**Hand-over after the customer visit: ball screw linear slide stage, 300 mm stroke, sold without a motor**

The customer sells motion parts from a catalogue to school workshops, labs and small machine builders. Their buyers make routers, cutters and test rigs, and want a ready axis to which they add their own motor, driver and switches. They expect to take 600 a year.

What it must do:
- Carry 150 kg lying flat, or lift 30 kg standing upright, with the load's centre of mass up to 100 mm from the table's top.
- Push with at least 2,000 N from a motor limited to 4 N m, and bear that motor stalled against either end.
- Reach 150 mm/s at 1,000 rpm.
- Return to a position from the same side within 0.05 mm.
- Last 4 million full double strokes at 1,000 N average thrust.

What it must fit:
- Two motors, both with 14 mm shafts up to 37 mm long. One is a NEMA 34 stepper: 73 mm boss, 2 mm high, M5 on a 69.6 mm square. The other is a 60 mm servo: 50 mm pilot, M4 on a 70 mm circle.
- Frames of 30 mm slotted profile, slot 8, using its standard nuts.
- Fixtures held by M5 screws on 120 x 100 and 140 x 100 mm patterns.
- Limit switch brackets with M4 holes at 15 mm pitch.

Limits: 570 mm long, 140 mm wide and 110 mm high without the motor; 9 kg, so that one person can mount it. It works indoors at 10 to 40 °C in light dry dust, without coolant.

Works cost should stay under 240 euros, bought parts included.

The maker has its own mills, lathes, saws, sheet metal corner and printers. Foundries, extruders, moulders, stampers, grinders, platers and anodisers are within reach, as are the usual dealers in bearings, guides and screws.

**Design reasoning**

**What the loads ask for**

The lead is bounded from both sides. At 1,000 rpm a 5 mm lead gives 83 mm/s, which is too slow. At 4 N m and 90 % efficiency a 20 mm lead gives 1,130 N, which is too weak. A 10 mm lead gives 167 mm/s and 2π x 0.9 x 4,000 / 10 = 2,262 N. That stall thrust is the load case for everything between motor and table.

Lifting 30 kg and a carriage of about 2.5 kg takes 32.5 x 9.81 / 565 = 0.56 N m, so upright use leaves ample torque.

Lying flat, 150 kg puts 1,472 / 4 = 368 N on each of four guide blocks. When the motor's full thrust starts or brakes that load, it acts at the load's centre, 130 mm above the screw, and adds up to 2,262 x 130 / (2 x 75) = 1,960 N. Upright, 30 kg at 100 mm gives 294 x 130 / 150 = 255 N. Size 15 blocks are rated 11.4 kN.

**Fitting 300 mm of stroke into 570 mm**

The obvious layout stops the table in front of the screw's fixed bearing. With a 150 mm table the stage would then be about 87 mm longer, or 601 mm. So the table runs over the bearing block and the coupling, and the nut sits in the table's far half. The stage is 514 mm long over its end plates.

This sets the heights. The guide blocks' tops are at 58 mm and the bearing block's top is at 74.5 mm. Two 18 mm spacer bars lift the table's underside to 76 mm. A table milled in one piece from 30 mm plate would do the same, but it turns 56 x 18 x 150 mm into chips. Two bars suit the cost aim better.

**Fitting rails and nut into 140 mm**

Two size 20 blocks, each 44 mm wide, and a 55 mm nut housing with 0.5 mm gaps need 144 mm. Size 15 blocks are 34 mm wide. Their rails stand 90 mm apart, over the outer slots of a 120 mm base, so ordinary hammer nuts hold them.

That leaves 56 mm between the blocks, and the nut's flange is 58 mm wide. The flange therefore stands just past the table's far end, with its flats up and down.

**A base that is light and also a profile**

A solid 490 x 120 x 30 mm aluminium base weighs 4.8 kg and would break the mass limit. An extruded 6063-T6 section weighs about 1.7 kg and brings slots for the customer's nuts, the rails, the bearing block and the switches. At 600 a year, about 300 m of profile, a die of our own is reasonable.

The die leaves 0.5 mm on the top for milled seats. A rib 3 mm high beside each rail is milled as its straight edge. The middle hollow has a 7 mm roof for the bearing block's dowels.

**Holding the screw under a low table**

The screw lies at 58 mm, so an 86 mm motor clears the bed by 15 mm. A 32 mm bearing would leave 0.5 mm of roof in the block. A pair of 7001 A angular contact bearings, 28 mm across, leaves 2.5 mm. They are mounted back to back. Their static axial limit is 2.98 / 0.33 = 9 kN, four times the stall thrust.

With so thin a roof the housing is C45 steel, three times as stiff as aluminium. Its four M5 bolts stand in front of the bearings, so none passes the seat. At 5.7 N m each bolt pulls about 5.7 kN. With friction of 0.1 the four hold 2.28 kN, which leaves no reserve, so two 6 mm dowels back them. One dowel alone would press the base with 2,262 / (6 x 6.1) = 62 MPa.

The cover seats on the outer rings and leaves 0.6 mm to the housing, so no ring has to be ground to fit. Its four M3 screws clamp with about 6.7 kN.

At the far end a 6902 bearing can slide in the end plate. Over 30 K, steel screw and aluminium base differ by 411 x 30 x 11.5e-6 = 0.14 mm; the seat gives 2 mm.

**From nut to table**

The nut housing reaches 4 mm into a pocket in the table, and a 4 mm cross key carries the thrust. On its 16 mm of straight flank the pressure is 2,262 / (16 x 1.8) = 78.5 MPa, which 6061-T6 bears.

The nut has at least 0.15 mm of radial room in its bore, and the spacer bars' lips have 0.2 mm at the guide blocks. The carriage can thus find the screw's line before it is tightened.

**One plate for two motors**

A 73.1 mm circle and a 61 mm square share one recess 2.5 mm deep, around a 50 mm bore. Either motor drives directly through a 30 mm jaw coupling rated 7.4 N m. The spider's centre is open: a 37 mm stepper shaft runs 4 mm into it and ends 7.5 mm short of the screw.

**Where the money goes**

The screw is a rolled C7 one with a single nut, since a ground screw with a preloaded nut would strain the cost aim. Rails, blocks, bearings, seals, coupling and fasteners are catalogue parts. Plates, table, bars and housings are milled from bar, because 600 a year does not repay casting tools. The locknut is turned.

There are no cables. Switch leads can follow the side slot, where a nut bar waits for the brackets.

**Assembly and service**

1. Press the plate dowels into the base, slide in the nuts and nut bars, clamp the rails against their ribs and run on the guide blocks.
2. Build the bearing block on the bench and bolt it down.
3. Join nut housing, table and bars, lower them over the blocks and only seat the screws.
4. Feed the screw in from the far end. Fit collar and locknut.
5. With the carriage at the bearing block, tighten the nut's flange. Fit the end plate.
6. Run the carriage from end to end, then tighten the table.
7. Screw the warning plate to the motor plate. Fit the coupling and the motor plate.

The coupling's two clamp screws stand a quarter turn apart. Each is turned up and reached from above with the carriage moved away. The nut's grease nipple points outward and down, so a grease gun clears the table.

**Check against the brief**

- Stroke: met, 315.9 mm between hard stops.
- 150 kg flat and 30 kg upright: the guide blocks bear it, the worst with 368 + 1,960 = 2,328 N against 11.4 kN. The rails' hold isn't shown: a block can lift its rail with 1,960 - 368 = 1,592 N, for which the M4 screws and the slots' 2.1 mm lips must be worked out before release.
- Thrust and stall: met by calculation, 2,262 N at 90 % efficiency. The 262 N to spare allow 262 / 565 = 0.46 N m for the drag of seals and bearings. The nut's static rating is 22.5 kN. At the far stop the four M8 plate screws take 2,262 x 41 / 14.5 = 6.4 kN and clamp with 37 kN; at the near one the bearing cover's corners take 2,262 / 80 = 28 MPa.
- Speed: met, 167 mm/s.
- Life: met by calculation. The strokes need 240 million turns; the fixed bearings give (5,800 / 760)³ = 444 million at 1,000 N, enough even with 228 N of preload, and the nut (9.77 / 1)³ = 933 million. The guide blocks need 2,400 km and give (11.4 / 2.33)³ x 50 = 5,900 km.
- Repeatability: to be tested. Reversing adds the nut's play, estimated at up to 0.08 mm.
- Size: met, 514 x 126 x 100 mm.
- Mass: met by estimate, 7.6 kg as first reckoned and about 8.1 kg summed over the pieces, to be weighed.
- Motors, frame slots, fixture patterns and switch pitch: met, with M5 on a 69.6 mm square and M4 on a 70 mm circle, 8.2 mm slots, M5 on 120 x 100 and 140 x 100 mm, and M4 at 15 mm. Only one switch bar is fitted, at the far end, so a switch at the motor end needs the user's own slot nuts.
- Dust and temperature: the seals are to be tested; the expansion is covered.
- Cost: not shown to stay under 240 euros; bought parts must be quoted and machining costed first. The rolled screw, extruded base, separate spacer bars and parts milled from bar serve it.

Limits, and what stays open:
- Screw and rails are open, and chips can enter the 1.5 mm gap over the bearing block. The table's end can also shear a finger there with up to 2,262 N. No guard is fitted, so a yellow warning plate, 60 x 12 mm, is screwed to the motor plate's face toward the table. It says that the stage may run only with its travel guarded, and the instructions, not written yet, must say the same. The hazard remains: the customer has yet to say whether buyers will guard the travel; otherwise the stage needs its own cover.
- The screw runs back under load, so upright use needs a braked motor. Whether buyers will fit one is still to be settled with the customer.
- The stops have no buffers. A run-in at 0.1 m/s is estimated at 6 kN, still to be tested, and limit switches must prevent anything faster. At 167 mm/s it would be 10 kN, above the fixed bearings' 9 kN, so buffers must be added.
- Fixture screws may enter 11 mm at most, and 7 mm over the nut housing.
- The motor plate stands 12 mm above the table, so a low load that overhangs that end can strike it.

design.py (build123d, millimetres) builds the pieces and their assembly, and ends with product, the parts list, where each made piece names the folder of its shop programs. Its other words: bodies: what moves as one, the first standing still; joins: how the copies of a body hold; joints: a tree, each at 0 in the pose drawn; stops: copies that meet at the end of a range; couples: gears, screws, belts and cables; order: each copy with the way it comes from, and how far; show: about six seconds of the product at work; part_of: the larger machine; carries: the load of its use; yearly: how many are made in a year; spec: the ratings, loads, sizes and flows of such a product; tools: tool points with their payload; unit: two parts of one bought reducer or screw. Part 1 of 2:

FILE: design.py
"""Ball screw linear slide stage, 120 wide, 300 stroke, sold without a motor.

x runs along the screw from the base's motor end, z up from the base's underside.
"""
import math

from build123d import *


# ---------------------------------------------------------------- the axis
AXIS_Z = 58  # height of the screw
TABLE_X = 214.5  # where the table's middle stands
STROKE = 300  # nominal
SCREW_TURN = 28
EDGE = 0.5  # chamfer on plates and lead-in on bores
BREAK = 0.3  # lead-in on dowel holes, shoulders and pockets

# ISO metric threads: pitch, tap drill, clearance hole
PITCH = {2.5: 0.45, 3: 0.5, 4: 0.7, 5: 0.8, 6: 1, 8: 1.25}
TAP_DRILL = {3: 2.5, 4: 3.3, 5: 4.2, 6: 5, 8: 6.8}
CLEAR = {3: 3.4, 4: 4.5, 5: 5.3, 6: 6.6, 8: 9}
# ISO 4762 socket screws: head diameter, head height, key
HEAD = {3: (5.5, 3, 2.5), 4: (7, 4, 3), 5: (8.5, 5, 4), 6: (10, 6, 5), 8: (13, 8, 6)}
# ISO 2338 dowels, m6
DOWEL_D, DOWEL_L, DOWEL_IN = 3, 12, 7
DOWEL_OUT = DOWEL_L - DOWEL_IN
DOWEL_PRESS, DOWEL_SLIP = 0.02, 0.03  # the hole that holds one is reamed this much under, the one that slips over it this much over
DOWEL_ROOM = 1.5  # depth past a dowel's end

# ---------------------------------------------------------------- base: 30 x 120 profile, slot 8
BASE_L, BASE_W, BASE_H, BASE_R = 490, 120, 30, 2
CELL = 30  # pitch of slots and cores
CELL_YS = [CELL * k for k in (-1.5, -0.5, 0.5, 1.5)]
SLOT_W, SLOT_LIP = 8.2, 2.1  # takes the slot nuts of series 30, slot 8; a hammer nut has room for its quarter turn
SLOT_ROOM, SLOT_WALL, SLOT_DEEP = 16.5, 5.4, 9  # width under the lips, depth of its straight wall, depth of its floor
SLOT_FLOOR = SLOT_ROOM - 2 * (SLOT_DEEP - SLOT_WALL)
VOID_NECK = 9  # width of the hollows between two slots
SPINE_T = 7  # the middle hollow has a thick roof, which holds the bearing block's dowels
PROFILE_R = 0.5
SEAT_Z = BASE_H  # milled seats of rails and bearing block
SEAT_STOCK = 0.5  # the die leaves this much on the top and on the shoulders, so that the lips keep their thickness
BASE_TOP = SEAT_Z + SEAT_STOCK
RAIL_SEAT_W = 16
RIB_W, RIB_H = 4, 3  # a rib inside each rail is its datum: the shoulder that a size 15 rail asks for
BLOCK_SEAT_L, BLOCK_SEAT_W, BLOCK_SEAT_R = 39, 64, 6.5
CORE_THREAD, CORE_TAPPED = 8, 20
DOWEL_INSET = 3.5
BASE_DOWELS = [(side * (BASE_W / 2 - DOWEL_INSET), BASE_H - DOWEL_INSET) for side in (-1, 1)]

# ---------------------------------------------------------------- end plates
PLATE_T, PLATE_R = 12, 2
MOTOR_PLATE_H, END_PLATE_H = 100, 88
PLATE_LIFT = 0.5  # the lower edges stay off the machine's bed
PLATE_SCREW_L, PLATE_CBORE, PLATE_SINK = 20, 14, 8.5
PLATE_SCREWS = [(y, BASE_H / 2) for y in CELL_YS]
STEPPER_PILOT, STEPPER_HOLES, STEPPER_THREAD = 73.1, 69.6, 5  # NEMA 34, whose boss is 73 across and 2 high
SERVO_PILOT, SERVO_PCD, SERVO_THREAD = 50, 70, 4  # 60 mm servo flange
SERVO_SQUARE, SERVO_SQUARE_R, RECESS_DEEP = 61, 4.5, 2.5
WARNING_L, WARNING_H, WARNING_T, WARNING_Z = 60, 12, 1, 93  # the warning plate faces the table, above the motor plate's bore and between its M5 threads
WARNING_THREAD, WARNING_SCREW_L, WARNING_Y = 3, 6, 26
FLOAT_SEAT_DEEP, FLOAT_MOUTH = 9, 24  # the floating bearing has 2 mm to slide in
SPARE_HOLE, SPARE_THREAD = (39, 80), 4  # a spare thread in the end plate

# ---------------------------------------------------------------- guides: size 15 profile rails, square blocks
RAIL_Y = CELL_YS[-1]
RAIL_L, RAIL_W, RAIL_H, RAIL_WAIST = 475, 15, 15, 11
RAIL_DATUM_Y = RAIL_Y - RAIL_W / 2
RAIL_PITCH, RAIL_HOLES = 60, 8
RAIL_THREAD, RAIL_SCREW_L, RAIL_CBORE, RAIL_SINK = 4, 16, 7.5, 5.3
RAIL_FOOT, RAIL_NECK, RAIL_TRACK = 4, 9, 2  # height of the foot and of the neck's top, size of a ball track
GUIDE_H, GUIDE_W, GUIDE_GAP, GUIDE_PLAY = 28, 34, 4.3, 0.1
GUIDE_STEEL, GUIDE_CAP, GUIDE_SEAL = 39.4, 8.5, 2.5  # lengths along the rail
GUIDE_L = GUIDE_STEEL + 2 * (GUIDE_CAP + GUIDE_SEAL)
GUIDE_HOLES, GUIDE_THREAD, GUIDE_TAPPED = 26, 4, 5
GUIDE_DATUM, GUIDE_RELIEF, GUIDE_CHANNEL = 6, 0.3, 14  # ground reference edge, step under it, channel in the top
GUIDE_PITCH = 75  # from block to block along a rail
CAP_W, CAP_TOP, SEAL_W, SEAL_TOP = 33.4, 27.4, 32.4, 26.8
CAP_PORT_D, CAP_PORT_Z = 2.5, 21
CAP_PANEL_W, CAP_PANEL_H, CAP_PANEL_Z, CAP_PANEL_DEEP = 4, 11, 12.5, 0.4  # sunk panel in each side
CAP_THREAD, CAP_SCREW_L, CAP_SCREW_Y, CAP_SCREW_Z = 2.5, 15, 12, 14
CAP_HEAD_D, CAP_HEAD_H = 4.5, 1.5
GUIDE_NIPPLE_D, GUIDE_NIPPLE_L, GUIDE_NIPPLE_Z = 4, 5, 22.5
WIPER_W, WIPER_T, WIPER_TAB, WIPER_TAB_L = 6, 2, 1, 3  # bottom wipers, with a tab into each end cap
WIPER_Y = RAIL_W / 2 + GUIDE_PLAY + WIPER_W / 2
HAMMER_L, HAMMER_W, HAMMER_T, HAMMER_BEVEL, HAMMER_NECK = 16, 7.8, 4.2, 1.8, 1.6

# ---------------------------------------------------------------- carriage
TABLE_L, TABLE_W, TABLE_T = 150, 126, 12
SPACER_W, SPACER_T = 35, 18
SPACER_Y = (TABLE_W - SPACER_W) / 2
LIP_H, LIP_PLAY = 2, 0.2  # the lips under the two bars pilot the table over the guide blocks, and leave it room to find the screw's line
LIP_Y = GUIDE_W / 2 + LIP_PLAY  # from the rail's middle
TOOTH_PLAY = 0.05
TOOTH_W, TOOTH_L = GUIDE_PITCH - GUIDE_L - 2 * TOOTH_PLAY, 21.5  # a tooth under each bar sets its two blocks along the rail
SPACER_Z = SEAT_Z + GUIDE_H
TABLE_Z = SPACER_Z + SPACER_T
TABLE_TOP = TABLE_Z + TABLE_T
TABLE_SCREW_L, TABLE_CBORE, TABLE_SINK = 30, 7.5, 4.3
GUIDE_XS = [-GUIDE_PITCH / 2, GUIDE_PITCH / 2]
SPACER_HOLES = [(x + i * GUIDE_HOLES / 2, j * GUIDE_HOLES / 2) for x in GUIDE_XS for i in (-1, 1) for j in (-1, 1)]  # about the rail
TABLE_SCREWS = [(x, side * RAIL_Y + y) for side in (-1, 1) for x, y in SPACER_HOLES]
TABLE_DOWELS = [(x, side * RAIL_Y) for side in (-1, 1) for x in GUIDE_XS]  # pressed into the bars
TABLE_DOWEL_SEATS, TABLE_DOWEL_SLOTS = TABLE_DOWELS[::2], TABLE_DOWELS[1::2]  # in the table one of each pair is pressed too, the other stands in a slot
DOWEL_SLOT_L, DOWEL_SLOT_W, DOWEL_SLOT_DEEP = DOWEL_D + 1, DOWEL_D + DOWEL_SLIP, DOWEL_OUT + DOWEL_ROOM
WORK_THREAD, WORK_XS, WORK_Y = 5, (-70, -60, 60, 70), 50  # screws go in 11 deep at most, 7 over the nut housing
WORK_HOLES = [(x, y) for x in WORK_XS for y in (-WORK_Y, 0, WORK_Y)] + [(0, -WORK_Y), (0, WORK_Y)]

# ---------------------------------------------------------------- ball screw 20 x 10 with a flanged nut, DIN 69051 form B
SCREW_D, LEAD, STARTS = 20, 10, 2
BALL_CIRCLE, GROOVE_R = 20.5, 1.65
GROOVE_FROM, GROOVE_TURN = -12, 30  # where the grooves begin, ahead of the thread's end
THREAD_CHAMFER = 1
JOURNAL_D, LOCK_PITCH, LOCK_THREAD_L = 12, 1, 12.5  # as for a BK12 support
LAND_L = 5.5  # ground step behind the journal: the bearings' shoulder, and the track of the rear seal
DRIVE_D, DRIVE_L = 10, 13.5
KEY_W, KEY_L, KEY_IN, KEY_OUT = 3, 10, 1.8, 1.4  # DIN 6885 A, depths in shaft and hub
TAIL_D, TAIL_L = 15, 10
CLIP_GROOVE, CLIP_SLOT, CLIP_T, CLIP_BACK, CLIP_LUG, CLIP_GAP, CLIP_EYE = 14.3, 1.1, 1, 2.2, 3.6, 3.3, 1.7  # DIN 471
NUT_D, NUT_L, NUT_PLAY, NUT_BORE = 36, 60, 0.02, 20.4
FLANGE_D, FLANGE_T, FLANGE_FLATS, FLANGE_PCD = 58, 10, 44, 47
FLANGE_HOLES = [(FLANGE_PCD / 2 * math.cos(math.radians(a)), FLANGE_PCD / 2 * math.sin(math.radians(a))) for a in (0, 45, 135, 180, 225, 315)]
NUT_WIPER_D, NUT_WIPER_T, WIPER_GRUB_L, WIPER_DIMPLE = 27, 5, 5, 1.2
WIPER_ZS = [FLANGE_T - NUT_L + NUT_WIPER_T / 2, FLANGE_T - NUT_WIPER_T / 2]  # their middles, from the flange's seat
NUT_NIPPLE_D, NUT_NIPPLE_ANGLE, NUT_NIPPLE_SEAT, NUT_NIPPLE_SPOT = 6, 157.5, 28.5, 11
NIPPLE_THREAD_L, NIPPLE_TAPPED = 5.5, 7.5
ELBOW_AF, ELBOW_H, ELBOW_KNEE, ELBOW_LEAN = 9, 8, 4.5, 45  # the nut's nipple, DIN 71412 B
ELBOW_TURN = -60  # its head points outward and down, so that a grease gun clears the table

# ---------------------------------------------------------------- nut housing
HOUSING_W, HOUSING_H = 55, FLANGE_FLATS  # passes between the guide blocks
HOUSING_FRONT, HOUSING_BACK = 12, TABLE_L / 2 + 0.5  # from the table's middle; the flange is too wide to pass between the guide blocks, and stands past the table's end
HOUSING_L = HOUSING_BACK - HOUSING_FRONT
HOUSING_XS, HOUSING_Y = (18, 48), 22.5
HOUSING_SCREWS = [(x, side * HOUSING_Y) for x in HOUSING_XS for side in (-1, 1)]
HOUSING_THREAD, HOUSING_SCREW_L, HOUSING_CBORE, HOUSING_SINK = 5, 12, 10, 5.3
HOUSING_TAPPED = 12
HOUSING_BORE = NUT_D + 0.3  # the nut finds the screw's line before its flange is tightened
FLANGE_THREAD, FLANGE_TAPPED, FLANGE_SCREW_L = 6, 12, 20
# Button heads above; below, cap heads that are the far stop. The two holes at the sides stay empty: the housing has no wall for threads there
BUTTON_HOLES, STOP_HOLES = FLANGE_HOLES[1:3], FLANGE_HOLES[4:6]
BUTTON_D, BUTTON_H, BUTTON_RIM, BUTTON_TOP, BUTTON_KEY = 10.5, 3.3, 0.5, 4.8, 4  # ISO 7380 M6
POCKET_DEEP = AXIS_Z + HOUSING_H / 2 - TABLE_Z  # in the table's underside
POCKET_W, POCKET_R = HOUSING_W + 0.1, 6.5
THRUST_KEY_X, THRUST_KEY_W, THRUST_KEY_L = sum(HOUSING_XS) / 2, 4, 20  # DIN 6885 A, across the joint of housing and table
THRUST_KEY_IN = THRUST_KEY_W / 2
KEYWAY_L, KEYWAY_W, KEYWAY_DEEP = THRUST_KEY_L + 1, THRUST_KEY_W + 0.03, THRUST_KEY_IN + 0.2  # in the table

# ---------------------------------------------------------------- fixed bearing block
# The bolts stand in the front part of the steel housing and the bearings behind them, so that no bolt passes the seat.
BLOCK_X, BLOCK_W = 49, 50
BLOCK_L, BLOCK_TOP = 38, 74.5
BLOCK_ABOVE, BLOCK_BELOW = BLOCK_TOP - AXIS_Z, AXIS_Z - SEAT_Z
BOLT_FIRST, BOLT_PITCH, BOLT_Y = 6, 15, CELL / 2  # over the middle of the inner slots
BLOCK_BOLTS = [(BOLT_FIRST + k * BOLT_PITCH, side * BOLT_Y) for k in (0, 1) for side in (-1, 1)]
BOLT_THREAD, BOLT_L, BOLT_CBORE, BOLT_SINK = 5, 45, 10, 5.3
BLOCK_DOWEL_D, BLOCK_DOWEL_L, BLOCK_DOWEL_INSET = 6, 14, 5  # two in the foot aim the screw and back the bolts against the thrust
BLOCK_DOWEL_XS = [BLOCK_DOWEL_INSET, BLOCK_L - BLOCK_DOWEL_INSET]
BEARING_D, BEARING_W, BEARING_INNER, BEARING_OUTER = 28, 8, 17.4, 22.6  # 7001 A angular contact
SEAT_FLOOR = 25  # the bearings' shoulder, from the housing's front
SHOULDER_D = 19  # bears on the outer rings only
COLLAR_D, COLLAR_L = 15, 16.5  # a needle bearing's inner ring, hard and ground for the seal
LIP_SEAL_D, LIP_SEAL_W = 21, 3
FRONT_SEAL_FLOOR = 15  # between the bolts
LOCKNUT_D, LOCKNUT_L = 20, 11
NOTCH_W, NOTCH_DEEP, NOTCH_L, NOTCH_R = 4, 2, 4, 1.6  # for a locknut socket
GRUB_THREAD, GRUB_L, GRUB_Z, GRUB_ANGLE = 3, 4, 2.5, 45
GRUB_KEY, GRUB_SOCKET, TIP_D, TIP_L, TIP_OUT = 1.5, 1.2, 1.4, 1.5, 0.7  # its brass tip spares the shaft's thread
ACCESS_W, ACCESS_DEEP = 4, 2  # groove in the block's front, from the far side, for that set screw and its key
COVER_W, COVER_H, COVER_T, COVER_R = 35, 32, 7, 3
COVER_GAP = 0.6  # the cover seats on the outer rings, not on the housing, so its screws clamp a pair of any width within tolerance
COVER_PLAY, COVER_MOUTH, COVER_LIP = 0.03, 17, 1  # it is centred on the rear bearing; the lip is its seal's shoulder
COVER_THREAD, COVER_SCREW_L, COVER_CBORE, COVER_SINK, COVER_TAPPED = 3, 10, 6, 3.2, 7.5
COVER_SCREW_Y, COVER_SCREW_Z = 13.5, 12  # evenly about the bearings
COVER_SCREWS = [(i * COVER_SCREW_Y, j * COVER_SCREW_Z) for i in (-1, 1) for j in (-1, 1)]
FLOAT_D, FLOAT_W, FLOAT_INNER, FLOAT_OUTER = 28, 7, 19.2, 24.5  # 6902 ZZ
SHIELD_DEEP = 0.3

# ---------------------------------------------------------------- jaw coupling 30 x 40
COUPLING_X, COUPLING_D, COUPLING_L = 6, 30, 40
HUB_L, JAW_L, SPIDER_T = 14, 11, 10
MOTOR_SHAFT = 14  # NEMA 34, up to 37 long, or a 60 mm servo; it is clamped without its key
JAW_BORE, SPIDER_BORE = 17, MOTOR_SHAFT + 0.5  # the spider's centre is open, so that the shaft's end runs into it
HUB_SLIT, HUB_THREAD, HUB_SCREW_L, HUB_SCREW_X, HUB_SCREW_SEAT, HUB_CBORE = 1.2, 4, 12, 10, 3.8, 7.5

# ---------------------------------------------------------------- nut bars
BAR_W, BAR_T, BAR_NECK = 14, 6, 7.8  # a T section: the neck centres it in the slot, so that it bears on both lips alike
BLOCK_BAR_L, BLOCK_BAR_NECK_H = 35, 1.7  # under the bearing block
BLOCK_BAR_HOLES = [-BOLT_PITCH / 2, BOLT_PITCH / 2]
SENSOR_X, SENSOR_L = 448, 60
SENSOR_THREAD, SENSOR_PITCH, SENSOR_GRUB_L = 4, 15, 8
SENSOR_HOLES = [SENSOR_PITCH * k for k in (-1.5, -0.5, 0, 0.5, 1.5)]  # the middle one takes the set screw

# ---------------------------------------------------------------- stations along the screw
DRIVE_X = COUPLING_X + COUPLING_L  # shoulder behind the coupling
BEARING_X = BLOCK_X + SEAT_FLOOR
LOCKNUT_X = BEARING_X - COLLAR_L - LOCKNUT_L
LAND_X = BEARING_X + 2 * BEARING_W
THREAD_X = LAND_X + LAND_L
THREAD_L = BASE_L - THREAD_X
COVER_X = BLOCK_X + BLOCK_L + COVER_GAP
COVER_RECESS = LAND_X - COVER_X  # takes the end of the rear bearing
FLANGE_X = TABLE_X + HOUSING_BACK
TO_MOTOR_END = COVER_X + COVER_T - TABLE_X - HOUSING_FRONT
TO_FAR_END = BASE_L - FLANGE_X - FLANGE_T - HEAD[FLANGE_THREAD][1]

UP = (Align.CENTER, Align.CENTER, Align.MIN)
DOWN = (Align.CENTER, Align.CENTER, Align.MAX)


def drilled_depth(d, tapped):
    """A blind tapped hole is drilled three pitches past its thread."""
    return tapped + 3 * PITCH[d]


def polar(r, angle):
    return r * math.cos(math.radians(angle)), r * math.sin(math.radians(angle))


def radial(r, angle, z):
    """A place at that radius, with its z pointing away from the axis and its x along it."""
    return Location(Plane(origin=(*polar(r, angle), z), x_dir=(0, 0, 1), z_dir=polar(1, angle)))


def dowel_hole(d, depth):
    """The cutter for a dowel's hole with its lead-in, from z = 0 down."""
    with BuildPart() as hole:
        Cylinder(d / 2, depth + DOWEL_ROOM, align=DOWN)
        Cone(d / 2, d / 2 + BREAK, BREAK, align=DOWN)
    return hole.part


def tapped_hole(d, depth):
    """The cutter for a blind tapped hole, from z = 0 down."""
    with BuildPart() as hole:
        Cylinder(d / 2, depth, align=DOWN)
        Cylinder(TAP_DRILL[d] / 2, drilled_depth(d, depth), align=DOWN)
    return hole.part


def circles(part, diameter, z):
    """The round edges of that diameter in the plane z."""
    return [e for e in part.edges().filter_by(GeomType.CIRCLE) if abs(2 * e.radius - diameter) < 1e-3 and abs(e.arc_center.Z - z) < 1e-3]


def rims(part):
    """The outer edges of the lowest and the highest face."""
    faces = part.faces().sort_by(Axis.Z)
    return faces[0].outer_wire().edges() + faces[-1].outer_wire().edges()


# ================================================================ made pieces
def base_section():
    """The extruded section, with the underside's middle at the origin."""
    slot_half = [(SLOT_W / 2, 1), (SLOT_W / 2, -SLOT_LIP), (SLOT_ROOM / 2, -SLOT_LIP), (SLOT_ROOM / 2, -SLOT_WALL), (SLOT_FLOOR / 2, -SLOT_DEEP)]
    slot = [(-x, y) for x, y in slot_half] + slot_half[::-1]
    void_quarter = [(SLOT_DEEP, SLOT_FLOOR / 2), (VOID_NECK / 2, SLOT_FLOOR / 2 + SLOT_DEEP - VOID_NECK / 2), (VOID_NECK / 2, BASE_H / 2 - SLOT_LIP)]
    void_half = void_quarter + [(-x, y) for x, y in void_quarter[::-1]]
    with BuildSketch() as section:
        RectangleRounded(BASE_W, BASE_TOP, BASE_R, align=(Align.CENTER, Align.MIN))
        with Locations((0, BASE_H / 2)):
            with GridLocations(CELL, 0, len(CELL_YS) - 1, 1):
                Polygon(*void_half, *[(-x, -y) for x, y in void_half], align=None, mode=Mode.SUBTRACT)
        with Locations((0, SEAT_Z)):
            Rectangle(CELL, SPINE_T, align=(Align.CENTER, Align.MAX))
            with GridLocations(2 * RAIL_DATUM_Y + SEAT_STOCK - RIB_W, 0, 2, 1):
                Rectangle(RIB_W + SEAT_STOCK, RIB_H, align=(Align.CENTER, Align.MIN))
        with Locations(
            *[Location((y, BASE_H)) for y in CELL_YS],
            *[Location((y, 0), 180) for y in CELL_YS],
            *[Location((side * BASE_W / 2, BASE_H / 2), -90 * side) for side in (-1, 1)],
        ):
            Polygon(*slot, align=None, mode=Mode.SUBTRACT)
        on_corner = lambda v: abs(v.X) >= BASE_W / 2 - BASE_R - 1e-6 and abs(v.Y - BASE_TOP / 2) >= BASE_TOP / 2 - BASE_R - 1e-6
        fillet([v for v in section.vertices() if not on_corner(v)], PROFILE_R)
        with Locations(*PLATE_SCREWS):
            Circle(TAP_DRILL[CORE_THREAD] / 2, mode=Mode.SUBTRACT)
    return section.sketch


def make_base():
    section = base_section()
    dowel_seat, dowel_room = dowel_hole(DOWEL_D - DOWEL_PRESS, DOWEL_IN), dowel_hole(BLOCK_DOWEL_D + DOWEL_SLIP, SPINE_T)
    with BuildPart() as base:
        extrude(Plane.YZ * section, amount=BASE_L, dir=(1, 0, 0))
        with BuildSketch(Plane.XY.offset(SEAT_Z)):
            # each rail lies against the milled side of its rib
            with Locations(*[(BASE_L / 2, side * (RAIL_DATUM_Y + RAIL_SEAT_W / 2)) for side in (-1, 1)]):
                Rectangle(BASE_L, RAIL_SEAT_W)
            with Locations((BLOCK_X + BLOCK_L / 2, 0)):
                RectangleRounded(BLOCK_SEAT_L, BLOCK_SEAT_W, BLOCK_SEAT_R)
        extrude(amount=2 * RIB_H, mode=Mode.SUBTRACT)
        rib_tops = base.edges().filter_by(Axis.X).group_by(Axis.Z)[-1].sort_by(Axis.Y)
        chamfer([rib_tops[0], rib_tops[-1]], BREAK)
        with Locations(*[(BLOCK_X + x, 0, SEAT_Z) for x in BLOCK_DOWEL_XS]):
            add(dowel_room, mode=Mode.SUBTRACT)
        for x, way in ((0, 1), (BASE_L, -1)):
            with BuildSketch(Plane.YZ.offset(x)):
                with Locations(*PLATE_SCREWS):
                    Circle(CORE_THREAD / 2)
            extrude(amount=way * CORE_TAPPED, mode=Mode.SUBTRACT)
            with Locations(*[Location((x, y, z), (0, -90 * way, 0)) for y, z in BASE_DOWELS]):
                add(dowel_seat, mode=Mode.SUBTRACT)
    return base.part


def plate_blank(height):
    """What both end plates share. The face against the base lies on z = 0, the base's underside on y = 0. Two dowels put its bore on the screw's line."""
    dowel_room = dowel_hole(DOWEL_D + DOWEL_SLIP, DOWEL_OUT)
    with BuildPart() as plate:
        with BuildSketch():
            with Locations((0, PLATE_LIFT)):
                RectangleRounded(BASE_W, height - PLATE_LIFT, PLATE_R, align=(Align.CENTER, Align.MIN))
        extrude(amount=PLATE_T)
        chamfer(rims(plate), EDGE)
        with Locations(*[(x, y, PLATE_T) for x, y in PLATE_SCREWS]):
            CounterBoreHole(CLEAR[CORE_THREAD] / 2, PLATE_CBORE / 2, PLATE_SINK)
        with Locations(*BASE_DOWELS):
            add(dowel_room, rotation=(180, 0, 0), mode=Mode.SUBTRACT)
    return plate.part


def make_motor_plate():
    blank = plate_blank(MOTOR_PLATE_H)
    with BuildPart() as plate:
        add(blank)
        with BuildSketch(Plane.XY.offset(PLATE_T)):
            with Locations((0, AXIS_Z)):
                Circle(STEPPER_PILOT / 2)
                RectangleRounded(SERVO_SQUARE, SERVO_SQUARE, SERVO_SQUARE_R)
        extrude(amount=-RECESS_DEEP, mode=Mode.SUBTRACT)
        with Locations((0, AXIS_Z, PLATE_T)):
            Hole(SERVO_PILOT / 2)
            with PolarLocations(SERVO_PCD / 2, 4, 45):
                Hole(SERVO_THREAD / 2)
            with GridLocations(STEPPER_HOLES, STEPPER_HOLES, 2, 2):
                Hole(STEPPER_THREAD / 2)
        with Locations(*[(side * WARNING_Y, WARNING_Z, PLATE_T) for side in (-1, 1)]):
            Hole(WARNING_THREAD / 2)
        chamfer(circles(plate, SERVO_PILOT, 0) + circles(plate, SERVO_PILOT, PLATE_T - RECESS_DEEP), EDGE)
    return plate.part


def make_end_plate():
    blank = plate_blank(END_PLATE_H)
    with BuildPart() as plate:
        add(blank)
        with Locations((0, AXIS_Z)):
            Cylinder(FLOAT_D / 2, FLOAT_SEAT_DEEP, align=UP, mode=Mode.SUBTRACT)
            Hole(FLOAT_MOUTH / 2)
        chamfer(circles(plate, FLOAT_D, 0) + circles(plate, FLOAT_MOUTH, PLATE_T), EDGE)
        with Locations(SPARE_HOLE):
            Hole(SPARE_THREAD / 2)
    return plate.part


def make_table():
    dowel_seat = dowel_hole(DOWEL_D - DOWEL_PRESS, DOWEL_OUT)
    with BuildPart() as table:
        Box(TABLE_L, TABLE_W, TABLE_T, align=UP)
        chamfer(table.edges().group_by(Axis.Z)[-1], EDGE)
        with BuildSketch():  # pocket that locates the nut housing, open at the far end
            with Locations((HOUSING_FRONT - POCKET_R, 0)):
                RectangleRounded(TABLE_L, POCKET_W, POCKET_R, align=(Align.MIN, Align.CENTER))
        extrude(amount=POCKET_DEEP, mode=Mode.SUBTRACT)
        with BuildSketch():
            with Locations(*TABLE_DOWEL_SLOTS):
                SlotOverall(DOWEL_SLOT_L, DOWEL_SLOT_W)
        extrude(amount=DOWEL_SLOT_DEEP, mode=Mode.SUBTRACT)
        chamfer(table.edges().group_by(Axis.Z)[0], BREAK)
        with BuildSketch(Plane.XY.offset(POCKET_DEEP)):
            with Locations((THRUST_KEY_X, 0)):
                SlotOverall(KEYWAY_L, KEYWAY_W, rotation=90)
        extrude(amount=KEYWAY_DEEP, mode=Mode.SUBTRACT)
        with Locations((0, 0, TABLE_T)):
            with Locations(*TABLE_SCREWS):
                CounterBoreHole(CLEAR[GUIDE_THREAD] / 2, TABLE_CBORE / 2, TABLE_SINK)
            with Locations(*HOUSING_SCREWS):
                CounterBoreHole(CLEAR[HOUSING_THREAD] / 2, HOUSING_CBORE / 2, HOUSING_SINK)
            with Locations(*WORK_HOLES):
                Hole(WORK_THREAD / 2)
        with Locations(*TABLE_DOWEL_SEATS):
            add(dowel_seat, rotation=(180, 0, 0), mode=Mode.SUBTRACT)
    return table.part


def make_spacer_bar():
    """The origin lies over the rail's middle; the outer side is +y."""
    dowel_seat = dowel_hole(DOWEL_D - DOWEL_PRESS, DOWEL_IN)
    with BuildPart() as bar:
        with Locations((0, SPACER_Y - RAIL_Y)):
            Box(TABLE_L, SPACER_W, SPACER_T, align=UP)
        with BuildSketch():
            with Locations((0, LIP_Y)):
                Rectangle(TABLE_L, TABLE_W / 2 - RAIL_Y - LIP_Y, align=(Align.CENTER, Align.MIN))
            with Locations((0, SPACER_Y - SPACER_W / 2 - RAIL_Y)):
                Rectangle(TOOTH_W, TOOTH_L, align=(Align.CENTER, Align.MIN))
        extrude(amount=-LIP_H)
        with Locations((0, 0, SPACER_T)):
            with Locations(*SPACER_HOLES):
                Hole(CLEAR[GUIDE_THREAD] / 2)
            with GridLocations(GUIDE_PITCH, 0, 2, 1):
                add(dowel_seat, mode=Mode.SUBTRACT)
    return bar.part


def make_nut_housing():
    """The bore runs along z, the flange's face lies on z = 0, the table's side is +y."""
    flange_thread = tapped_hole(FLANGE_THREAD, FLANGE_TAPPED)
    table_thread = tapped_hole(HOUSING_THREAD, HOUSING_TAPPED)
    with BuildPart() as housing:
        Box(HOUSING_W, HOUSING_H, HOUSING_L, align=DOWN)
        chamfer(housing.edges().filter_by(Axis.Z).group_by(Axis.Y)[-1], EDGE)
        Hole(HOUSING_BORE / 2)
        chamfer(circles(housing, HOUSING_BORE, 0), EDGE)
        with Locations(*BUTTON_HOLES, *STOP_HOLES):
            add(flange_thread, mode=Mode.SUBTRACT)
        with Locations(*[Location((y, HOUSING_H / 2, x - HOUSING_BACK), (-90, 0, 0)) for x, y in HOUSING_SCREWS]):
            add(table_thread, mode=Mode.SUBTRACT)
        with BuildSketch(Plane.XZ.offset(-HOUSING_H / 2)):
            with Locations((0, THRUST_KEY_X - HOUSING_BACK)):
                SlotOverall(THRUST_KEY_L, THRUST_KEY_W)
        extrude(amount=THRUST_KEY_IN, mode=Mode.SUBTRACT)
    return housing.part


def make_bearing_housing():
    """The bore runs along z from the motor's side; +y is up."""
    cover_thread, dowel_seat = tapped_hole(COVER_THREAD, COVER_TAPPED), dowel_hole(BLOCK_DOWEL_D - DOWEL_PRESS, DOWEL_IN)
    with BuildPart() as housing:
        with Locations((0, BLOCK_ABOVE)):
            Box(BLOCK_W, BLOCK_ABOVE + BLOCK_BELOW, BLOCK_L, align=(Align.CENTER, Align.MAX, Align.MIN))
        Cylinder(LIP_SEAL_D / 2, FRONT_SEAL_FLOOR, align=UP, mode=Mode.SUBTRACT)  # room for locknut and seal
        with Locations((0, 0, BLOCK_L)):
            CounterBoreHole(SHOULDER_D / 2, BEARING_D / 2, BLOCK_L - SEAT_FLOOR)
        chamfer(circles(housing, LIP_SEAL_D, 0), EDGE)
        chamfer(circles(housing, BEARING_D, BLOCK_L), BREAK)
        Box(BLOCK_W, ACCESS_W, ACCESS_DEEP, align=(Align.MIN, Align.CENTER, Align.MIN), mode=Mode.SUBTRACT)
        with Locations(*[(x, y, BLOCK_L) for x, y in COVER_SCREWS]):
            add(cover_thread, mode=Mode.SUBTRACT)
        with Locations(*[Location((y, BLOCK_ABOVE, x), (-90, 0, 0)) for x, y in BLOCK_BOLTS]):
            CounterBoreHole(CLEAR[BOLT_THREAD] / 2, BOLT_CBORE / 2, BOLT_SINK)
        with Locations(*[Location((0, -BLOCK_BELOW, x), (90, 0, 0)) for x in BLOCK_DOWEL_XS]):
            add(dowel_seat, mode=Mode.SUBTRACT)
    return housing.part


def make_bearing_cover():
    """The face toward the housing lies on z = 0; the floor of its recess bears on the rear outer ring."""
    with BuildPart() as cover:
        with BuildSketch():
            RectangleRounded(COVER_W, COVER_H, COVER_R)
        extrude(amount=COVER_T)
        Cylinder((BEARING_D + COVER_PLAY) / 2, COVER_RECESS, align=UP, mode=Mode.SUBTRACT)
        Cylinder(LIP_SEAL_D / 2, COVER_T - COVER_LIP, align=UP, mode=Mode.SUBTRACT)
        Hole(COVER_MOUTH / 2)
        chamfer(circles(cover, BEARING_D + COVER_PLAY, 0) + circles(cover, LIP_SEAL_D, COVER_RECESS) + circles(cover, COVER_MOUTH, COVER_T), BREAK)
        with Locations(*[(x, y, COVER_T) for x, y in COVER_SCREWS]):
            CounterBoreHole(CLEAR[COVER_THREAD] / 2, COVER_CBORE / 2, COVER_SINK)
    return cover.part


def make_locknut():
    with BuildPart() as nut:
        Cylinder(LOCKNUT_D / 2, LOCKNUT_L, align=UP)
        chamfer(nut.edges().filter_by(GeomType.CIRCLE), EDGE)
        Hole(JOURNAL_D / 2)  # M12 x 1
        with BuildSketch():
            with PolarLocations(LOCKNUT_D / 2 - NOTCH_DEEP, 4):
                RectangleRounded(LOCKNUT_D, NOTCH_W, NOTCH_R, align=(Align.MIN, Align.CENTER))
        extrude(amount=NOTCH_L, mode=Mode.SUBTRACT)
        with Locations(radial(0, GRUB_ANGLE, GRUB_Z)):
            Cylinder(GRUB_THREAD / 2, LOCKNUT_D, align=UP, mode=Mode.SUBTRACT)
    return nut.part


def nut_bar(length, neck_h, thread_d, holes):
    """The shoulders that bear under the slot's lips lie on z = 0."""
    with BuildPart() as bar:
        Box(length, BAR_W, BAR_T - neck_h, align=DOWN)
        Box(length, BAR_NECK, neck_h, align=UP)
        with Locations(*[(x, 0) for x in holes]):
            Hole(thread_d / 2)
    return bar.part


def make_block_nut_bar():
    return nut_bar(BLOCK_BAR_L, BLOCK_BAR_NECK_H, BOLT_THREAD, BLOCK_BAR_HOLES)


def make_sensor_nut_bar():
    return nut_bar(SENSOR_L, SLOT_LIP, SENSOR_THREAD, SENSOR_HOLES)


# ================================================================ bought: guides
# The balls and their return ways are left out of blocks, nut and bearings
def rail_bar(length, play=0):
    """The rail's section along x, grown by the play."""
    w, n, t = RAIL_W / 2, RAIL_WAIST / 2, RAIL_TRACK
    with BuildPart() as bar:
        with BuildSketch(Plane.YZ):
            with BuildLine():
                Polyline((0, RAIL_H), (0, 0), (w - EDGE, 0), (w, EDGE), (w, RAIL_FOOT), (n, RAIL_FOOT + w - n), (n, RAIL_NECK))
                RadiusArc((n, RAIL_NECK), (w, RAIL_NECK + t), 1.5 * t)
                Line((w, RAIL_NECK + t), (w, RAIL_H - t))
                RadiusArc((w, RAIL_H - t), (w - t, RAIL_H), 1.5 * t)
                Line((w - t, RAIL_H), (0, RAIL_H))
            make_face()
            mirror(about=Plane.YZ)
            if play:
                offset(amount=play, kind=Kind.INTERSECTION)
        extrude(amount=length / 2, both=True)
    return bar.part


def make_rail():
    bar = rail_bar(RAIL_L)
    with BuildPart() as rail:
        add(bar)
        with Locations((0, 0, RAIL_H)):
            with GridLocations(RAIL_PITCH, 0, RAIL_HOLES, 1):
                CounterBoreHole(CLEAR[RAIL_THREAD] / 2, RAIL_CBORE / 2, RAIL_SINK)
    return rail.part


def make_guide_block():
    """The steel body, with the rail's seat on z = 0 and the reference edge at -y."""
    way = rail_bar(RAIL_L, GUIDE_PLAY)
    with BuildPart() as block:
        with BuildSketch(Plane.YZ) as section:
            with Locations((0, GUIDE_H)):
                Rectangle(GUIDE_W, GUIDE_H - GUIDE_GAP, align=(Align.CENTER, Align.MAX))
                chamfer(section.vertices(), EDGE)
                Rectangle(GUIDE_CHANNEL, 2 * GUIDE_RELIEF, mode=Mode.SUBTRACT)
            with Locations((-GUIDE_W / 2, GUIDE_H - GUIDE_DATUM)):
                Rectangle(2 * GUIDE_RELIEF, GUIDE_H, align=(Align.CENTER, Align.MAX), mode=Mode.SUBTRACT)
            with Locations((0, GUIDE_GAP)):
                Rectangle(2 * WIPER_Y + WIPER_W, 2 * WIPER_T, mode=Mode.SUBTRACT)
        extrude(amount=GUIDE_STEEL / 2, both=True)
        add(way, mode=Mode.SUBTRACT)
        with Locations((0, 0, GUIDE_H)):
            with GridLocations(GUIDE_HOLES, GUIDE_HOLES, 2, 2):
                Hole(GUIDE_THREAD / 2, GUIDE_TAPPED)
        with Locations(*[Location((end * GUIDE_STEEL / 2, side * CAP_SCREW_Y, CAP_SCREW_Z), (0, 90 * end, 0)) for end in (-1, 1) for side in (-1, 1)]):
            Cylinder(CAP_THREAD / 2, GUIDE_TAPPED, align=DOWN, mode=Mode.SUBTRACT)
    return block.part


def guide_end(width, top, length):
    """A plate that straddles the rail from x = 0, with holes for two screws and the nipple."""
    way = rail_bar(RAIL_L, GUIDE_PLAY)
    with BuildPart() as end:
        with BuildSketch(Plane.YZ):
            with Locations((0, top)):
                RectangleRounded(width, top - GUIDE_GAP, 1, align=(Align.CENTER, Align.MAX))
            with Locations((-CAP_SCREW_Y, CAP_SCREW_Z), (CAP_SCREW_Y, CAP_SCREW_Z)):
                Circle(CAP_THREAD / 2 + GUIDE_PLAY, mode=Mode.SUBTRACT)
            with Locations((0, GUIDE_NIPPLE_Z)):
                Circle(GUIDE_NIPPLE_D / 2, mode=Mode.SUBTRACT)
        extrude(amount=length)
        add(way, mode=Mode.SUBTRACT)
    return end.part


def make_guide_end_cap():
    blank = guide_end(CAP_W, CAP_TOP, GUIDE_CAP)
    with BuildPart() as cap:
        add(blank)
        with Locations(*[Location((GUIDE_CAP / 2, side * CAP_W / 2, CAP_PORT_Z), (-90 * side, 0, 0)) for side in (-1, 1)]):
            Cylinder(CAP_PORT_D / 2, CAP_PORT_D, align=DOWN, mode=Mode.SUBTRACT)  # blind side ports for grease
        with Locations(*[(GUIDE_CAP / 2, side * CAP_W / 2, CAP_PANEL_Z) for side in (-1, 1)]):
            Box(CAP_PANEL_W, 2 * CAP_PANEL_DEEP, CAP_PANEL_H, mode=Mode.SUBTRACT)
        with Locations(*[(0, side * WIPER_Y, GUIDE_GAP + WIPER_T) for side in (-1, 1)]):
            Box(2 * WIPER_TAB_L, WIPER_W / 2, WIPER_TAB, align=DOWN, mode=Mode.SUBTRACT)
    return cap.part


def make_guide_end_seal():
    return guide_end(SEAL_W, SEAL_TOP, GUIDE_SEAL)


def make_guide_bottom_wiper():
    with BuildPart() as wiper:
        Box(GUIDE_STEEL, WIPER_W, WIPER_T, align=UP)
        with Locations((0, 0, WIPER_T)):
            Box(GUIDE_STEEL + 2 * WIPER_TAB_L, WIPER_W / 2, WIPER_TAB, align=DOWN)
    return wiper.part


def make_guide_cap_screw():
    with BuildPart() as screw:
        Cylinder(CAP_HEAD_D / 2, CAP_HEAD_H, align=UP)
        fillet(screw.edges().group_by(Axis.Z)[-1], CAP_HEAD_H / 2)
        Cylinder(CAP_THREAD / 2, CAP_SCREW_L, align=DOWN)
        with BuildSketch(Plane.XY.offset(CAP_HEAD_H)):
            Rectangle(CAP_THREAD, EDGE)
            Rectangle(EDGE, CAP_THREAD)
        extrude(amount=-CAP_HEAD_H / 2, mode=Mode.SUBTRACT)
    return screw.part


def make_guide_nipple():
    """A straight cone nipple, its hexagon on z = 0 and its thread below."""
    d = GUIDE_NIPPLE_D
    with BuildPart() as nipple:
        with BuildSketch(Plane.XZ):
            half = [(0, 0), (0.5, 0), (0.5, 0.5), (0.4, 0.7), (0.4, 0.9), (0.54, 1.05), (0.54, 1.2), (0.27, 1.6), (0, 1.6)]
            Polygon(*[(r * d, z * d) for r, z in half], align=None)
        revolve(axis=Axis.Z)
        Cylinder(d / 2, GUIDE_NIPPLE_L, align=DOWN)
        with BuildSketch():
            RegularPolygon((d + 1) / 2, 6, major_radius=False)
        extrude(amount=d / 2)
        Hole(d / 8)
    return nipple.part


def make_hammer_nut():
    """The shoulders lie on z = 0, the slot runs along x."""
    with BuildPart() as nut:
        Box(HAMMER_W, HAMMER_L, HAMMER_T, align=DOWN)
        chamfer(nut.edges().filter_by(Axis.X).group_by(Axis.Z)[0], HAMMER_BEVEL)
        with BuildSketch() as plan:  # two corners are round, so that it turns one way
            Rectangle(HAMMER_W, HAMMER_L)
            fillet([v for v in plan.vertices() if v.X * v.Y > 0], 0.45 * HAMMER_W)
        extrude(amount=-HAMMER_T, mode=Mode.INTERSECT)
        with BuildSketch() as neck:
            Rectangle(HAMMER_W, HAMMER_W)
            fillet([v for v in neck.vertices() if v.X * v.Y > 0], 0.45 * HAMMER_W)
        extrude(amount=HAMMER_NECK)
        Hole(RAIL_THREAD / 2)
    return nut.part


# ================================================================ bought: screw, bearings, coupling
def make_ball_screw():
    """Along z, with the ball thread from z = 0 up and the keyway at -x."""
    journal_l, turns = THREAD_X - DRIVE_X, math.ceil((THREAD_L - GROOVE_FROM) / LEAD) + 1
    with BuildPart() as groove:
        with BuildLine() as turn:
            Helix(LEAD, LEAD, BALL_CIRCLE / 2)
        with BuildSketch(Plane.XZ):
            with Locations((BALL_CIRCLE / 2, 0)):
                Circle(GROOVE_R)
        sweep(path=turn.line, is_frenet=True)
    with BuildPart() as screw:
        Cylinder(SCREW_D / 2, THREAD_L, align=UP)
        chamfer(screw.edges().filter_by(GeomType.CIRCLE), THREAD_CHAMFER)
        with Locations(*[Location((0, 0, GROOVE_FROM + k * LEAD), (0, 0, GROOVE_TURN + 360 * start / STARTS)) for k in range(turns) for start in range(STARTS)]):
            add(groove.part, mode=Mode.SUBTRACT)
        with BuildSketch(Plane.XZ):  # drive end: land, journal, run-out, locknut's thread, coupling seat
            j, d, root = JOURNAL_D / 2, DRIVE_D / 2, JOURNAL_D / 2 - 0.7 * LOCK_PITCH
            land, run_out, end = COLLAR_D / 2, LOCK_THREAD_L - journal_l, -journal_l - DRIVE_L
            Polygon(
                (0, 0), (0, end), (d - EDGE, end), (d, end + EDGE), (d, -journal_l), (j - EDGE, -journal_l), (j, EDGE - journal_l),
                (j, run_out), (root, run_out), (root, run_out + 1.5 * LOCK_PITCH), (j, run_out + 2 * LOCK_PITCH),
                (j, -LAND_L), (land - BREAK, -LAND_L), (land, BREAK - LAND_L), (land, 0), align=None,
            )
            with Locations((0, THREAD_L)):  # far end: journal with the circlip's groove
                t, g = TAIL_D / 2, CLIP_GROOVE / 2
                Polygon(
                    (0, 0), (t, 0), (t, FLOAT_W), (g, FLOAT_W), (g, FLOAT_W + CLIP_SLOT), (t, FLOAT_W + CLIP_SLOT),
                    (t, TAIL_L - EDGE), (t - EDGE, TAIL_L), (0, TAIL_L), align=None,
                )
        revolve(axis=Axis.Z)
        with BuildSketch(Plane.YZ.offset(KEY_IN - DRIVE_D / 2)):
            with Locations((0, -journal_l - DRIVE_L / 2)):
                SlotOverall(KEY_L, KEY_W, rotation=90)
        extrude(amount=-KEY_W, mode=Mode.SUBTRACT)
    return screw.part


def make_ball_nut():
    """The flange's seat lies on z = 0, the body below it; the flats face along y."""
    with BuildPart() as nut:
        with BuildSketch():
            Circle(FLANGE_D / 2)
            Rectangle(FLANGE_D, FLANGE_FLATS, mode=Mode.INTERSECT)
            with Locations(*FLANGE_HOLES):
                Circle(CLEAR[FLANGE_THREAD] / 2, mode=Mode.SUBTRACT)
        extrude(amount=FLANGE_T)
        Cylinder((NUT_D - NUT_PLAY) / 2, NUT_L - FLANGE_T, align=DOWN)
        chamfer(nut.edges().group_by(Axis.Z)[0], EDGE)
        Hole(NUT_BORE / 2)
        with Locations(*[(0, 0, z) for z in WIPER_ZS]):  # seats of the wipers, and threads for their set screws
            Cylinder(NUT_WIPER_D / 2, NUT_WIPER_T, mode=Mode.SUBTRACT)
            with Locations(radial(0, 90, 0)):
                Cylinder(GRUB_THREAD / 2, FLANGE_D, align=UP, mode=Mode.SUBTRACT)
        with Locations(radial(NUT_NIPPLE_SEAT, NUT_NIPPLE_ANGLE, FLANGE_T / 2)):
            Cylinder(NUT_NIPPLE_SPOT / 2, FLANGE_T, align=UP, mode=Mode.SUBTRACT)  # spot face, thread and grease way
            Cylinder(NUT_NIPPLE_D / 2, NIPPLE_TAPPED, align=DOWN, mode=Mode.SUBTRACT)
            Cylinder(NUT_NIPPLE_D / 4, NUT_NIPPLE_SEAT, align=DOWN, mode=Mode.SUBTRACT)
    return nut.part


def make_nut_wiper():
    with BuildPart() as wiper:
        Cylinder(NUT_WIPER_D / 2, NUT_WIPER_T)
        Hole(NUT_BORE / 2)
        with Locations(radial(NUT_WIPER_D / 2 - WIPER_DIMPLE, 90, 0)):  # takes the set screw's tip
            Cylinder(GRUB_THREAD / 2, WIPER_GRUB_L, align=UP, mode=Mode.SUBTRACT)
    return wiper.part


def make_nut_nipple():
    """The hexagon stands on z = 0, the head leans toward +x."""
    knee = Plane.XZ.rotated((0, ELBOW_LEAN, 0)).shift_origin((0, 0, ELBOW_KNEE))
    with BuildPart() as nipple:
        Cylinder(NUT_NIPPLE_D / 2, NIPPLE_THREAD_L, align=DOWN)
        with BuildSketch():
            RegularPolygon(ELBOW_AF / 2, 6, major_radius=False, rotation=30)
        extrude(amount=ELBOW_H)
        with BuildSketch(knee):
            Polygon((0, 0), (3, 0), (3, 5), (2.45, 6.4), (2.45, 7.8), (3.25, 8.8), (3.25, 9.9), (1.6, 12.5), (0, 12.5), align=None)
        revolve(axis=Axis(knee.origin, knee.y_dir))
        with Locations((0, 0, ELBOW_KNEE)):
            Cylinder(NUT_NIPPLE_D / 5, ELBOW_KNEE + NIPPLE_THREAD_L, align=DOWN, mode=Mode.SUBTRACT)
    return nipple.part


def inner_ring(bore, outside, width):
    with BuildPart() as ring:
        Cylinder(outside / 2, width, align=UP)
        Hole(bore / 2)
    return ring.part


def outer_ring(outside, land, inner, width):
    """With the room of balls and shields filled in, a little below the ring's faces."""
    with BuildPart() as ring:
        Cylinder(outside / 2, width, align=UP)
        with Locations((0, 0, 0), (0, 0, width)):
            Cylinder(land / 2, 2 * SHIELD_DEEP, mode=Mode.SUBTRACT)
        Hole(inner / 2 + 0.1)
    return ring.part


def make_fixed_bearing_inner():
    return inner_ring(JOURNAL_D, BEARING_INNER, BEARING_W)


def make_fixed_bearing_outer():
    return outer_ring(BEARING_D, BEARING_OUTER, BEARING_INNER, BEARING_W)


def make_floating_bearing_inner():
    return inner_ring(TAIL_D, FLOAT_INNER, FLOAT_W)


def make_floating_bearing_outer():
    return outer_ring(FLOAT_D, FLOAT_OUTER, FLOAT_INNER, FLOAT_W)


def make_collar():
    with BuildPart() as collar:
        Cylinder(COLLAR_D / 2, COLLAR_L, align=UP)
        chamfer(collar.edges().filter_by(GeomType.CIRCLE), BREAK)  # lead-in for the seal's lip
        Hole(JOURNAL_D / 2)
        chamfer(circles(collar, JOURNAL_D, 0) + circles(collar, JOURNAL_D, COLLAR_L), BREAK)
    return collar.part


def make_lip_seal():
    """The closed side lies on z = 0."""
    r, h = COLLAR_D / 2, (LIP_SEAL_D - COLLAR_D) / 2
    with BuildPart() as seal:
        with BuildSketch(Plane.XZ):
            section = [(0.25, 0), (0.9, 0), (1, 0.1), (1, 0.9), (0.9, 1), (0.7, 1), (0.7, 0.35), (0.4, 0.35), (0.2, 0.9), (0, 0.8), (0, 0.65)]
            Polygon(*[(r + a * h, b * LIP_SEAL_W) for a, b in section], align=None)
        revolve(axis=Axis.Z)
    return seal.part


def make_circlip():
    inner = CLIP_GROOVE / 2
    with BuildPart() as clip:
        with BuildSketch():
            with Locations((0, 0.2 * CLIP_BACK)):  # it thins toward its lugs
                Circle(inner + 0.8 * CLIP_BACK)
            Rectangle(CLIP_GAP + 4 * CLIP_EYE, inner + CLIP_LUG, align=(Align.CENTER, Align.MAX))
            Circle(inner + CLIP_LUG, mode=Mode.INTERSECT)
            Circle(inner, mode=Mode.SUBTRACT)
            Rectangle(CLIP_GAP, CLIP_GROOVE, align=(Align.CENTER, Align.MAX), mode=Mode.SUBTRACT)
            with Locations(*[polar(inner + CLIP_LUG / 2, -90 + side * 22) for side in (-1, 1)]):
                Circle(CLIP_EYE / 2, mode=Mode.SUBTRACT)
        extrude(amount=CLIP_T)
    return clip.part


def sectors(radius, count, first):
    """Wedges of an eighth of a turn: the coupling's jaws and lobes."""
    with BuildSketch() as wedges:
        with PolarLocations(0, count, first):
            Polygon((0, 0), polar(2 * radius, -22.5), polar(2 * radius, 22.5), align=None)
        Circle(radius, mode=Mode.INTERSECT)
    return wedges.sketch


def coupling_hub(bore, keyed):
    """The back lies on z = 0, the jaws stand at +y and -y, the slit at +x."""
    jaws = sectors(COUPLING_D / 2, 2, 90)
    with BuildPart() as hub:
        Cylinder(COUPLING_D / 2, HUB_L, align=UP)
        chamfer(hub.edges().group_by(Axis.Z)[0], EDGE)
        with BuildSketch(Plane.XY.offset(HUB_L)):
            add(jaws)
            Circle(JAW_BORE / 2, mode=Mode.SUBTRACT)
        extrude(amount=JAW_L)
        with BuildSketch():
            Circle(bore / 2)
            Rectangle(COUPLING_D, HUB_SLIT, align=(Align.MIN, Align.CENTER))
            if keyed:
                Rectangle(bore / 2 + KEY_OUT, KEY_W, align=(Align.MAX, Align.CENTER))
        extrude(amount=HUB_L, mode=Mode.SUBTRACT)
        with Locations(Location((HUB_SCREW_X, HUB_SCREW_SEAT, HUB_L / 2), (-90, 0, 0))):
            Cylinder(HUB_CBORE / 2, COUPLING_D, align=UP, mode=Mode.SUBTRACT)
            Cylinder(CLEAR[HUB_THREAD] / 2, HUB_SCREW_SEAT, align=DOWN, mode=Mode.SUBTRACT)
            Cylinder(HUB_THREAD / 2, COUPLING_D, align=DOWN, mode=Mode.SUBTRACT)
    return hub.part


def make_screw_hub():
    return coupling_hub(DRIVE_D, True)


def make_motor_hub():
    return coupling_hub(MOTOR_SHAFT, False)


def make_spider():
    """Four lobes about the origin, with pips that keep the hubs apart."""
    lobes = sectors(COUPLING_D / 2 - 0.1, 4, 0)
    with BuildPart() as spider:
        with BuildSketch():
            add(lobes)
            Circle(JAW_BORE / 2 - 0.1)
            Circle(SPIDER_BORE / 2, mode=Mode.SUBTRACT)
        extrude(amount=SPIDER_T / 2, both=True)
        with PolarLocations((COUPLING_D + JAW_BORE) / 4, 4):
            Cylinder(1, COUPLING_L - 2 * HUB_L)
    return spider.part


# ================================================================ bought: warning plate, fasteners
def make_warning_plate():
    """Its back lies on z = 0; its print is left out."""
    with BuildPart() as plate:
        with BuildSketch():
            RectangleRounded(WARNING_L, WARNING_H, 1)
        extrude(amount=WARNING_T)
        with Locations(*[(side * WARNING_Y, 0) for side in (-1, 1)]):
            Hole(CLEAR[WARNING_THREAD] / 2)
    return plate.part

def socket_screw(d, length):
    head_d, head_h, key = HEAD[d]
    with BuildPart() as screw:
        Cylinder(head_d / 2, head_h, align=UP)
        Cylinder(d / 2, length, align=DOWN)
        chamfer(screw.edges().group_by(Axis.Z)[0] + screw.edges().group_by(Axis.Z)[-1], d / 10)
        with BuildSketch(Plane.XY.offset(head_h)):
            RegularPolygon(key / 2, 6, major_radius=False)
        extrude(amount=-0.55 * head_h, mode=Mode.SUBTRACT)
    return screw.part

def make_button_screw():
    with BuildPart() as screw:
        with BuildSketch(Plane.XZ):
            with BuildLine():
                Polyline((BUTTON_TOP / 2, BUTTON_H), (0, BUTTON_H), (0, 0), (BUTTON_D / 2, 0), (BUTTON_D / 2, BUTTON_RIM))
                RadiusArc((BUTTON_TOP / 2, BUTTON_H), (BUTTON_D / 2, BUTTON_RIM), FLANGE_THREAD)
            make_face()
        revolve(axis=Axis.Z)
        Cylinder(FLANGE_THREAD / 2, FLANGE_SCREW_L, align=DOWN)
        chamfer(screw.edges().group_by(Axis.Z)[0], FLANGE_THREAD / 10)
        with BuildSketch(Plane.XY.offset(BUTTON_H)):
            RegularPolygon(BUTTON_KEY / 2, 6, major_radius=False)
        extrude(amount=-0.6 * BUTTON_H, mode=Mode.SUBTRACT)
    return screw.part


def set_screw(d, length):
    with BuildPart() as screw:
        Cylinder(d / 2, length, align=DOWN)
        chamfer(screw.edges().group_by(Axis.Z)[0], 0.12 * d)
        with BuildSketch():
            RegularPolygon(d / 4, 6, major_radius=False)
        extrude(amount=-d / 2, mode=Mode.SUBTRACT)
    return screw.part


def make_locknut_set_screw():
    """The end of its brass tip lies on z = 0."""
    with BuildPart() as screw:
        with Locations((0, 0, TIP_OUT)):
            Cylinder(GRUB_THREAD / 2, GRUB_L - TIP_OUT, align=UP)
        chamfer(screw.edges().filter_by(GeomType.CIRCLE), 0.6 * PITCH[GRUB_THREAD])
        Cylinder(TIP_D / 2, TIP_L, align=UP, mode=Mode.SUBTRACT)
        with BuildSketch(Plane.XY.offset(GRUB_L)):
            RegularPolygon(GRUB_KEY / 2, 6, major_radius=False)
        extrude(amount=-GRUB_SOCKET, mode=Mode.SUBTRACT)
    return screw.part


def make_brass_tip():
    with BuildPart() as tip:
        Cylinder(TIP_D / 2, TIP_L, align=UP)
        chamfer(tip.edges().sort_by(Axis.Z)[0], 0.08 * TIP_D)
    return tip.part


def dowel_pin(d, length):
    with BuildPart() as dowel:
        Cylinder(d / 2, length, align=UP)
        chamfer(dowel.edges().filter_by(GeomType.CIRCLE), d / 10)
    return dowel.part


def parallel_key(width, length):
    with BuildPart() as key:
        with BuildSketch():
            SlotOverall(length, width)
        extrude(amount=width)
        chamfer(rims(key), width / 20)
    return key.part


# ================================================================ places
def ahead(x, y=0, z=AXIS_Z, turn=0):
    """A piece's z points along +x and its y up, then it is turned about its z."""
    return Location((x, y, z), (90, 90, turn))


def astern(x, y=0, z=AXIS_Z, turn=0):
    """The same with its z along -x."""
    return Location((x, y, z), (90, -90, turn))


SIDES = (-1, 1)
RAIL_SCREWS = [(BASE_L / 2 + RAIL_PITCH * (k - (RAIL_HOLES - 1) / 2), side * RAIL_Y) for side in SIDES for k in range(RAIL_HOLES)]
HALF_TURN = Location((0, 0, 0), (0, 0, 180))
# the far block of each rail is turned round, so that its nipple points outward too
GUIDES = [Location((TABLE_X + x, side * RAIL_Y, SEAT_Z), (0, 0, 0 if x < 0 else 180)) for side in SIDES for x in GUIDE_XS]
GUIDE_ENDS = [guide * end * Location((GUIDE_STEEL / 2, 0, 0)) for guide in GUIDES for end in (HALF_TURN, Location())]
GUIDE_FACE = GUIDE_CAP + GUIDE_SEAL
SHAFT_TURN = SCREW_TURN - 45  # the screw hub's slit, from +y toward +z
MOTOR_HUB_AT = ahead(COUPLING_X, turn=SHAFT_TURN - 90)
SCREW_HUB_AT = astern(DRIVE_X, turn=180 - SHAFT_TURN)
HUB_SCREW_AT = Location((HUB_SCREW_X, HUB_SCREW_SEAT, HUB_L / 2), (-90, 0, 0))
LOCKNUT_AT = ahead(LOCKNUT_X, turn=-GRUB_ANGLE)
GRUB_AT = LOCKNUT_AT * radial(JOURNAL_D / 2, GRUB_ANGLE, GRUB_Z)
SENSOR_AT = Location((SENSOR_X, SLOT_LIP - BASE_W / 2, BASE_H / 2), (90, 0, 0))

if __name__ == "__main__":
    base, motor_plate, end_plate, table = make_base(), make_motor_plate(), make_end_plate(), make_table()
    spacer_bar, nut_housing = make_spacer_bar(), make_nut_housing()
    bearing_housing, bearing_cover, collar, locknut = make_bearing_housing(), make_bearing_cover(), make_collar(), make_locknut()
    block_nut_bar, sensor_nut_bar = make_block_nut_bar(), make_sensor_nut_bar()
    rail, guide_block, end_cap, end_seal = make_rail(), make_guide_block(), make_guide_end_cap(), make_guide_end_seal()
    bottom_wiper, cap_screw, guide_nipple = make_guide_bottom_wiper(), make_guide_cap_screw(), make_guide_nipple()
    ball_screw, ball_nut, nut_wiper, nut_nipple = make_ball_screw(), make_ball_nut(), make_nut_wiper(), make_nut_nipple()
    fixed_inner, fixed_outer = make_fixed_bearing_inner(), make_fixed_bearing_outer()
    floating_inner, floating_outer = make_floating_bearing_inner(), make_floating_bearing_outer()
    lip_seal, circlip, hammer_nut = make_lip_seal(), make_circlip(), make_hammer_nut()
    key, thrust_key = parallel_key(KEY_W, KEY_L), parallel_key(THRUST_KEY_W, THRUST_KEY_L)
    dowel, block_dowel = dowel_pin(DOWEL_D, DOWEL_L), dowel_pin(BLOCK_DOWEL_D, BLOCK_DOWEL_L)
    screw_hub, motor_hub, spider = make_screw_hub(), make_motor_hub(), make_spider()
    plate_screw = socket_screw(CORE_THREAD, PLATE_SCREW_L)
    rail_screw = socket_screw(RAIL_THREAD, RAIL_SCREW_L)
    table_screw = socket_screw(GUIDE_THREAD, TABLE_SCREW_L)
    housing_screw = socket_screw(HOUSING_THREAD, HOUSING_SCREW_L)
    flange_screw, stop_screw = make_button_screw(), socket_screw(FLANGE_THREAD, FLANGE_SCREW_L)
    block_bolt = socket_screw(BOLT_THREAD, BOLT_L)
    cover_screw = socket_screw(COVER_THREAD, COVER_SCREW_L)
    warning_plate, warning_screw = make_warning_plate(), socket_screw(WARNING_THREAD, WARNING_SCREW_L)
    hub_screw = socket_screw(HUB_THREAD, HUB_SCREW_L)
    locknut_grub, brass_tip = make_locknut_set_screw(), make_brass_tip()
    wiper_grub, sensor_grub = set_screw(GRUB_THREAD, WIPER_GRUB_L), set_screw(SENSOR_THREAD, SENSOR_GRUB_L)

    assembly = Compound(children=[
        Location((0, 0, 0)) * base,  # Base-1
        astern(0, z=0) * motor_plate,  # Motor plate-1
        ahead(BASE_L, z=0) * end_plate,  # End plate-1
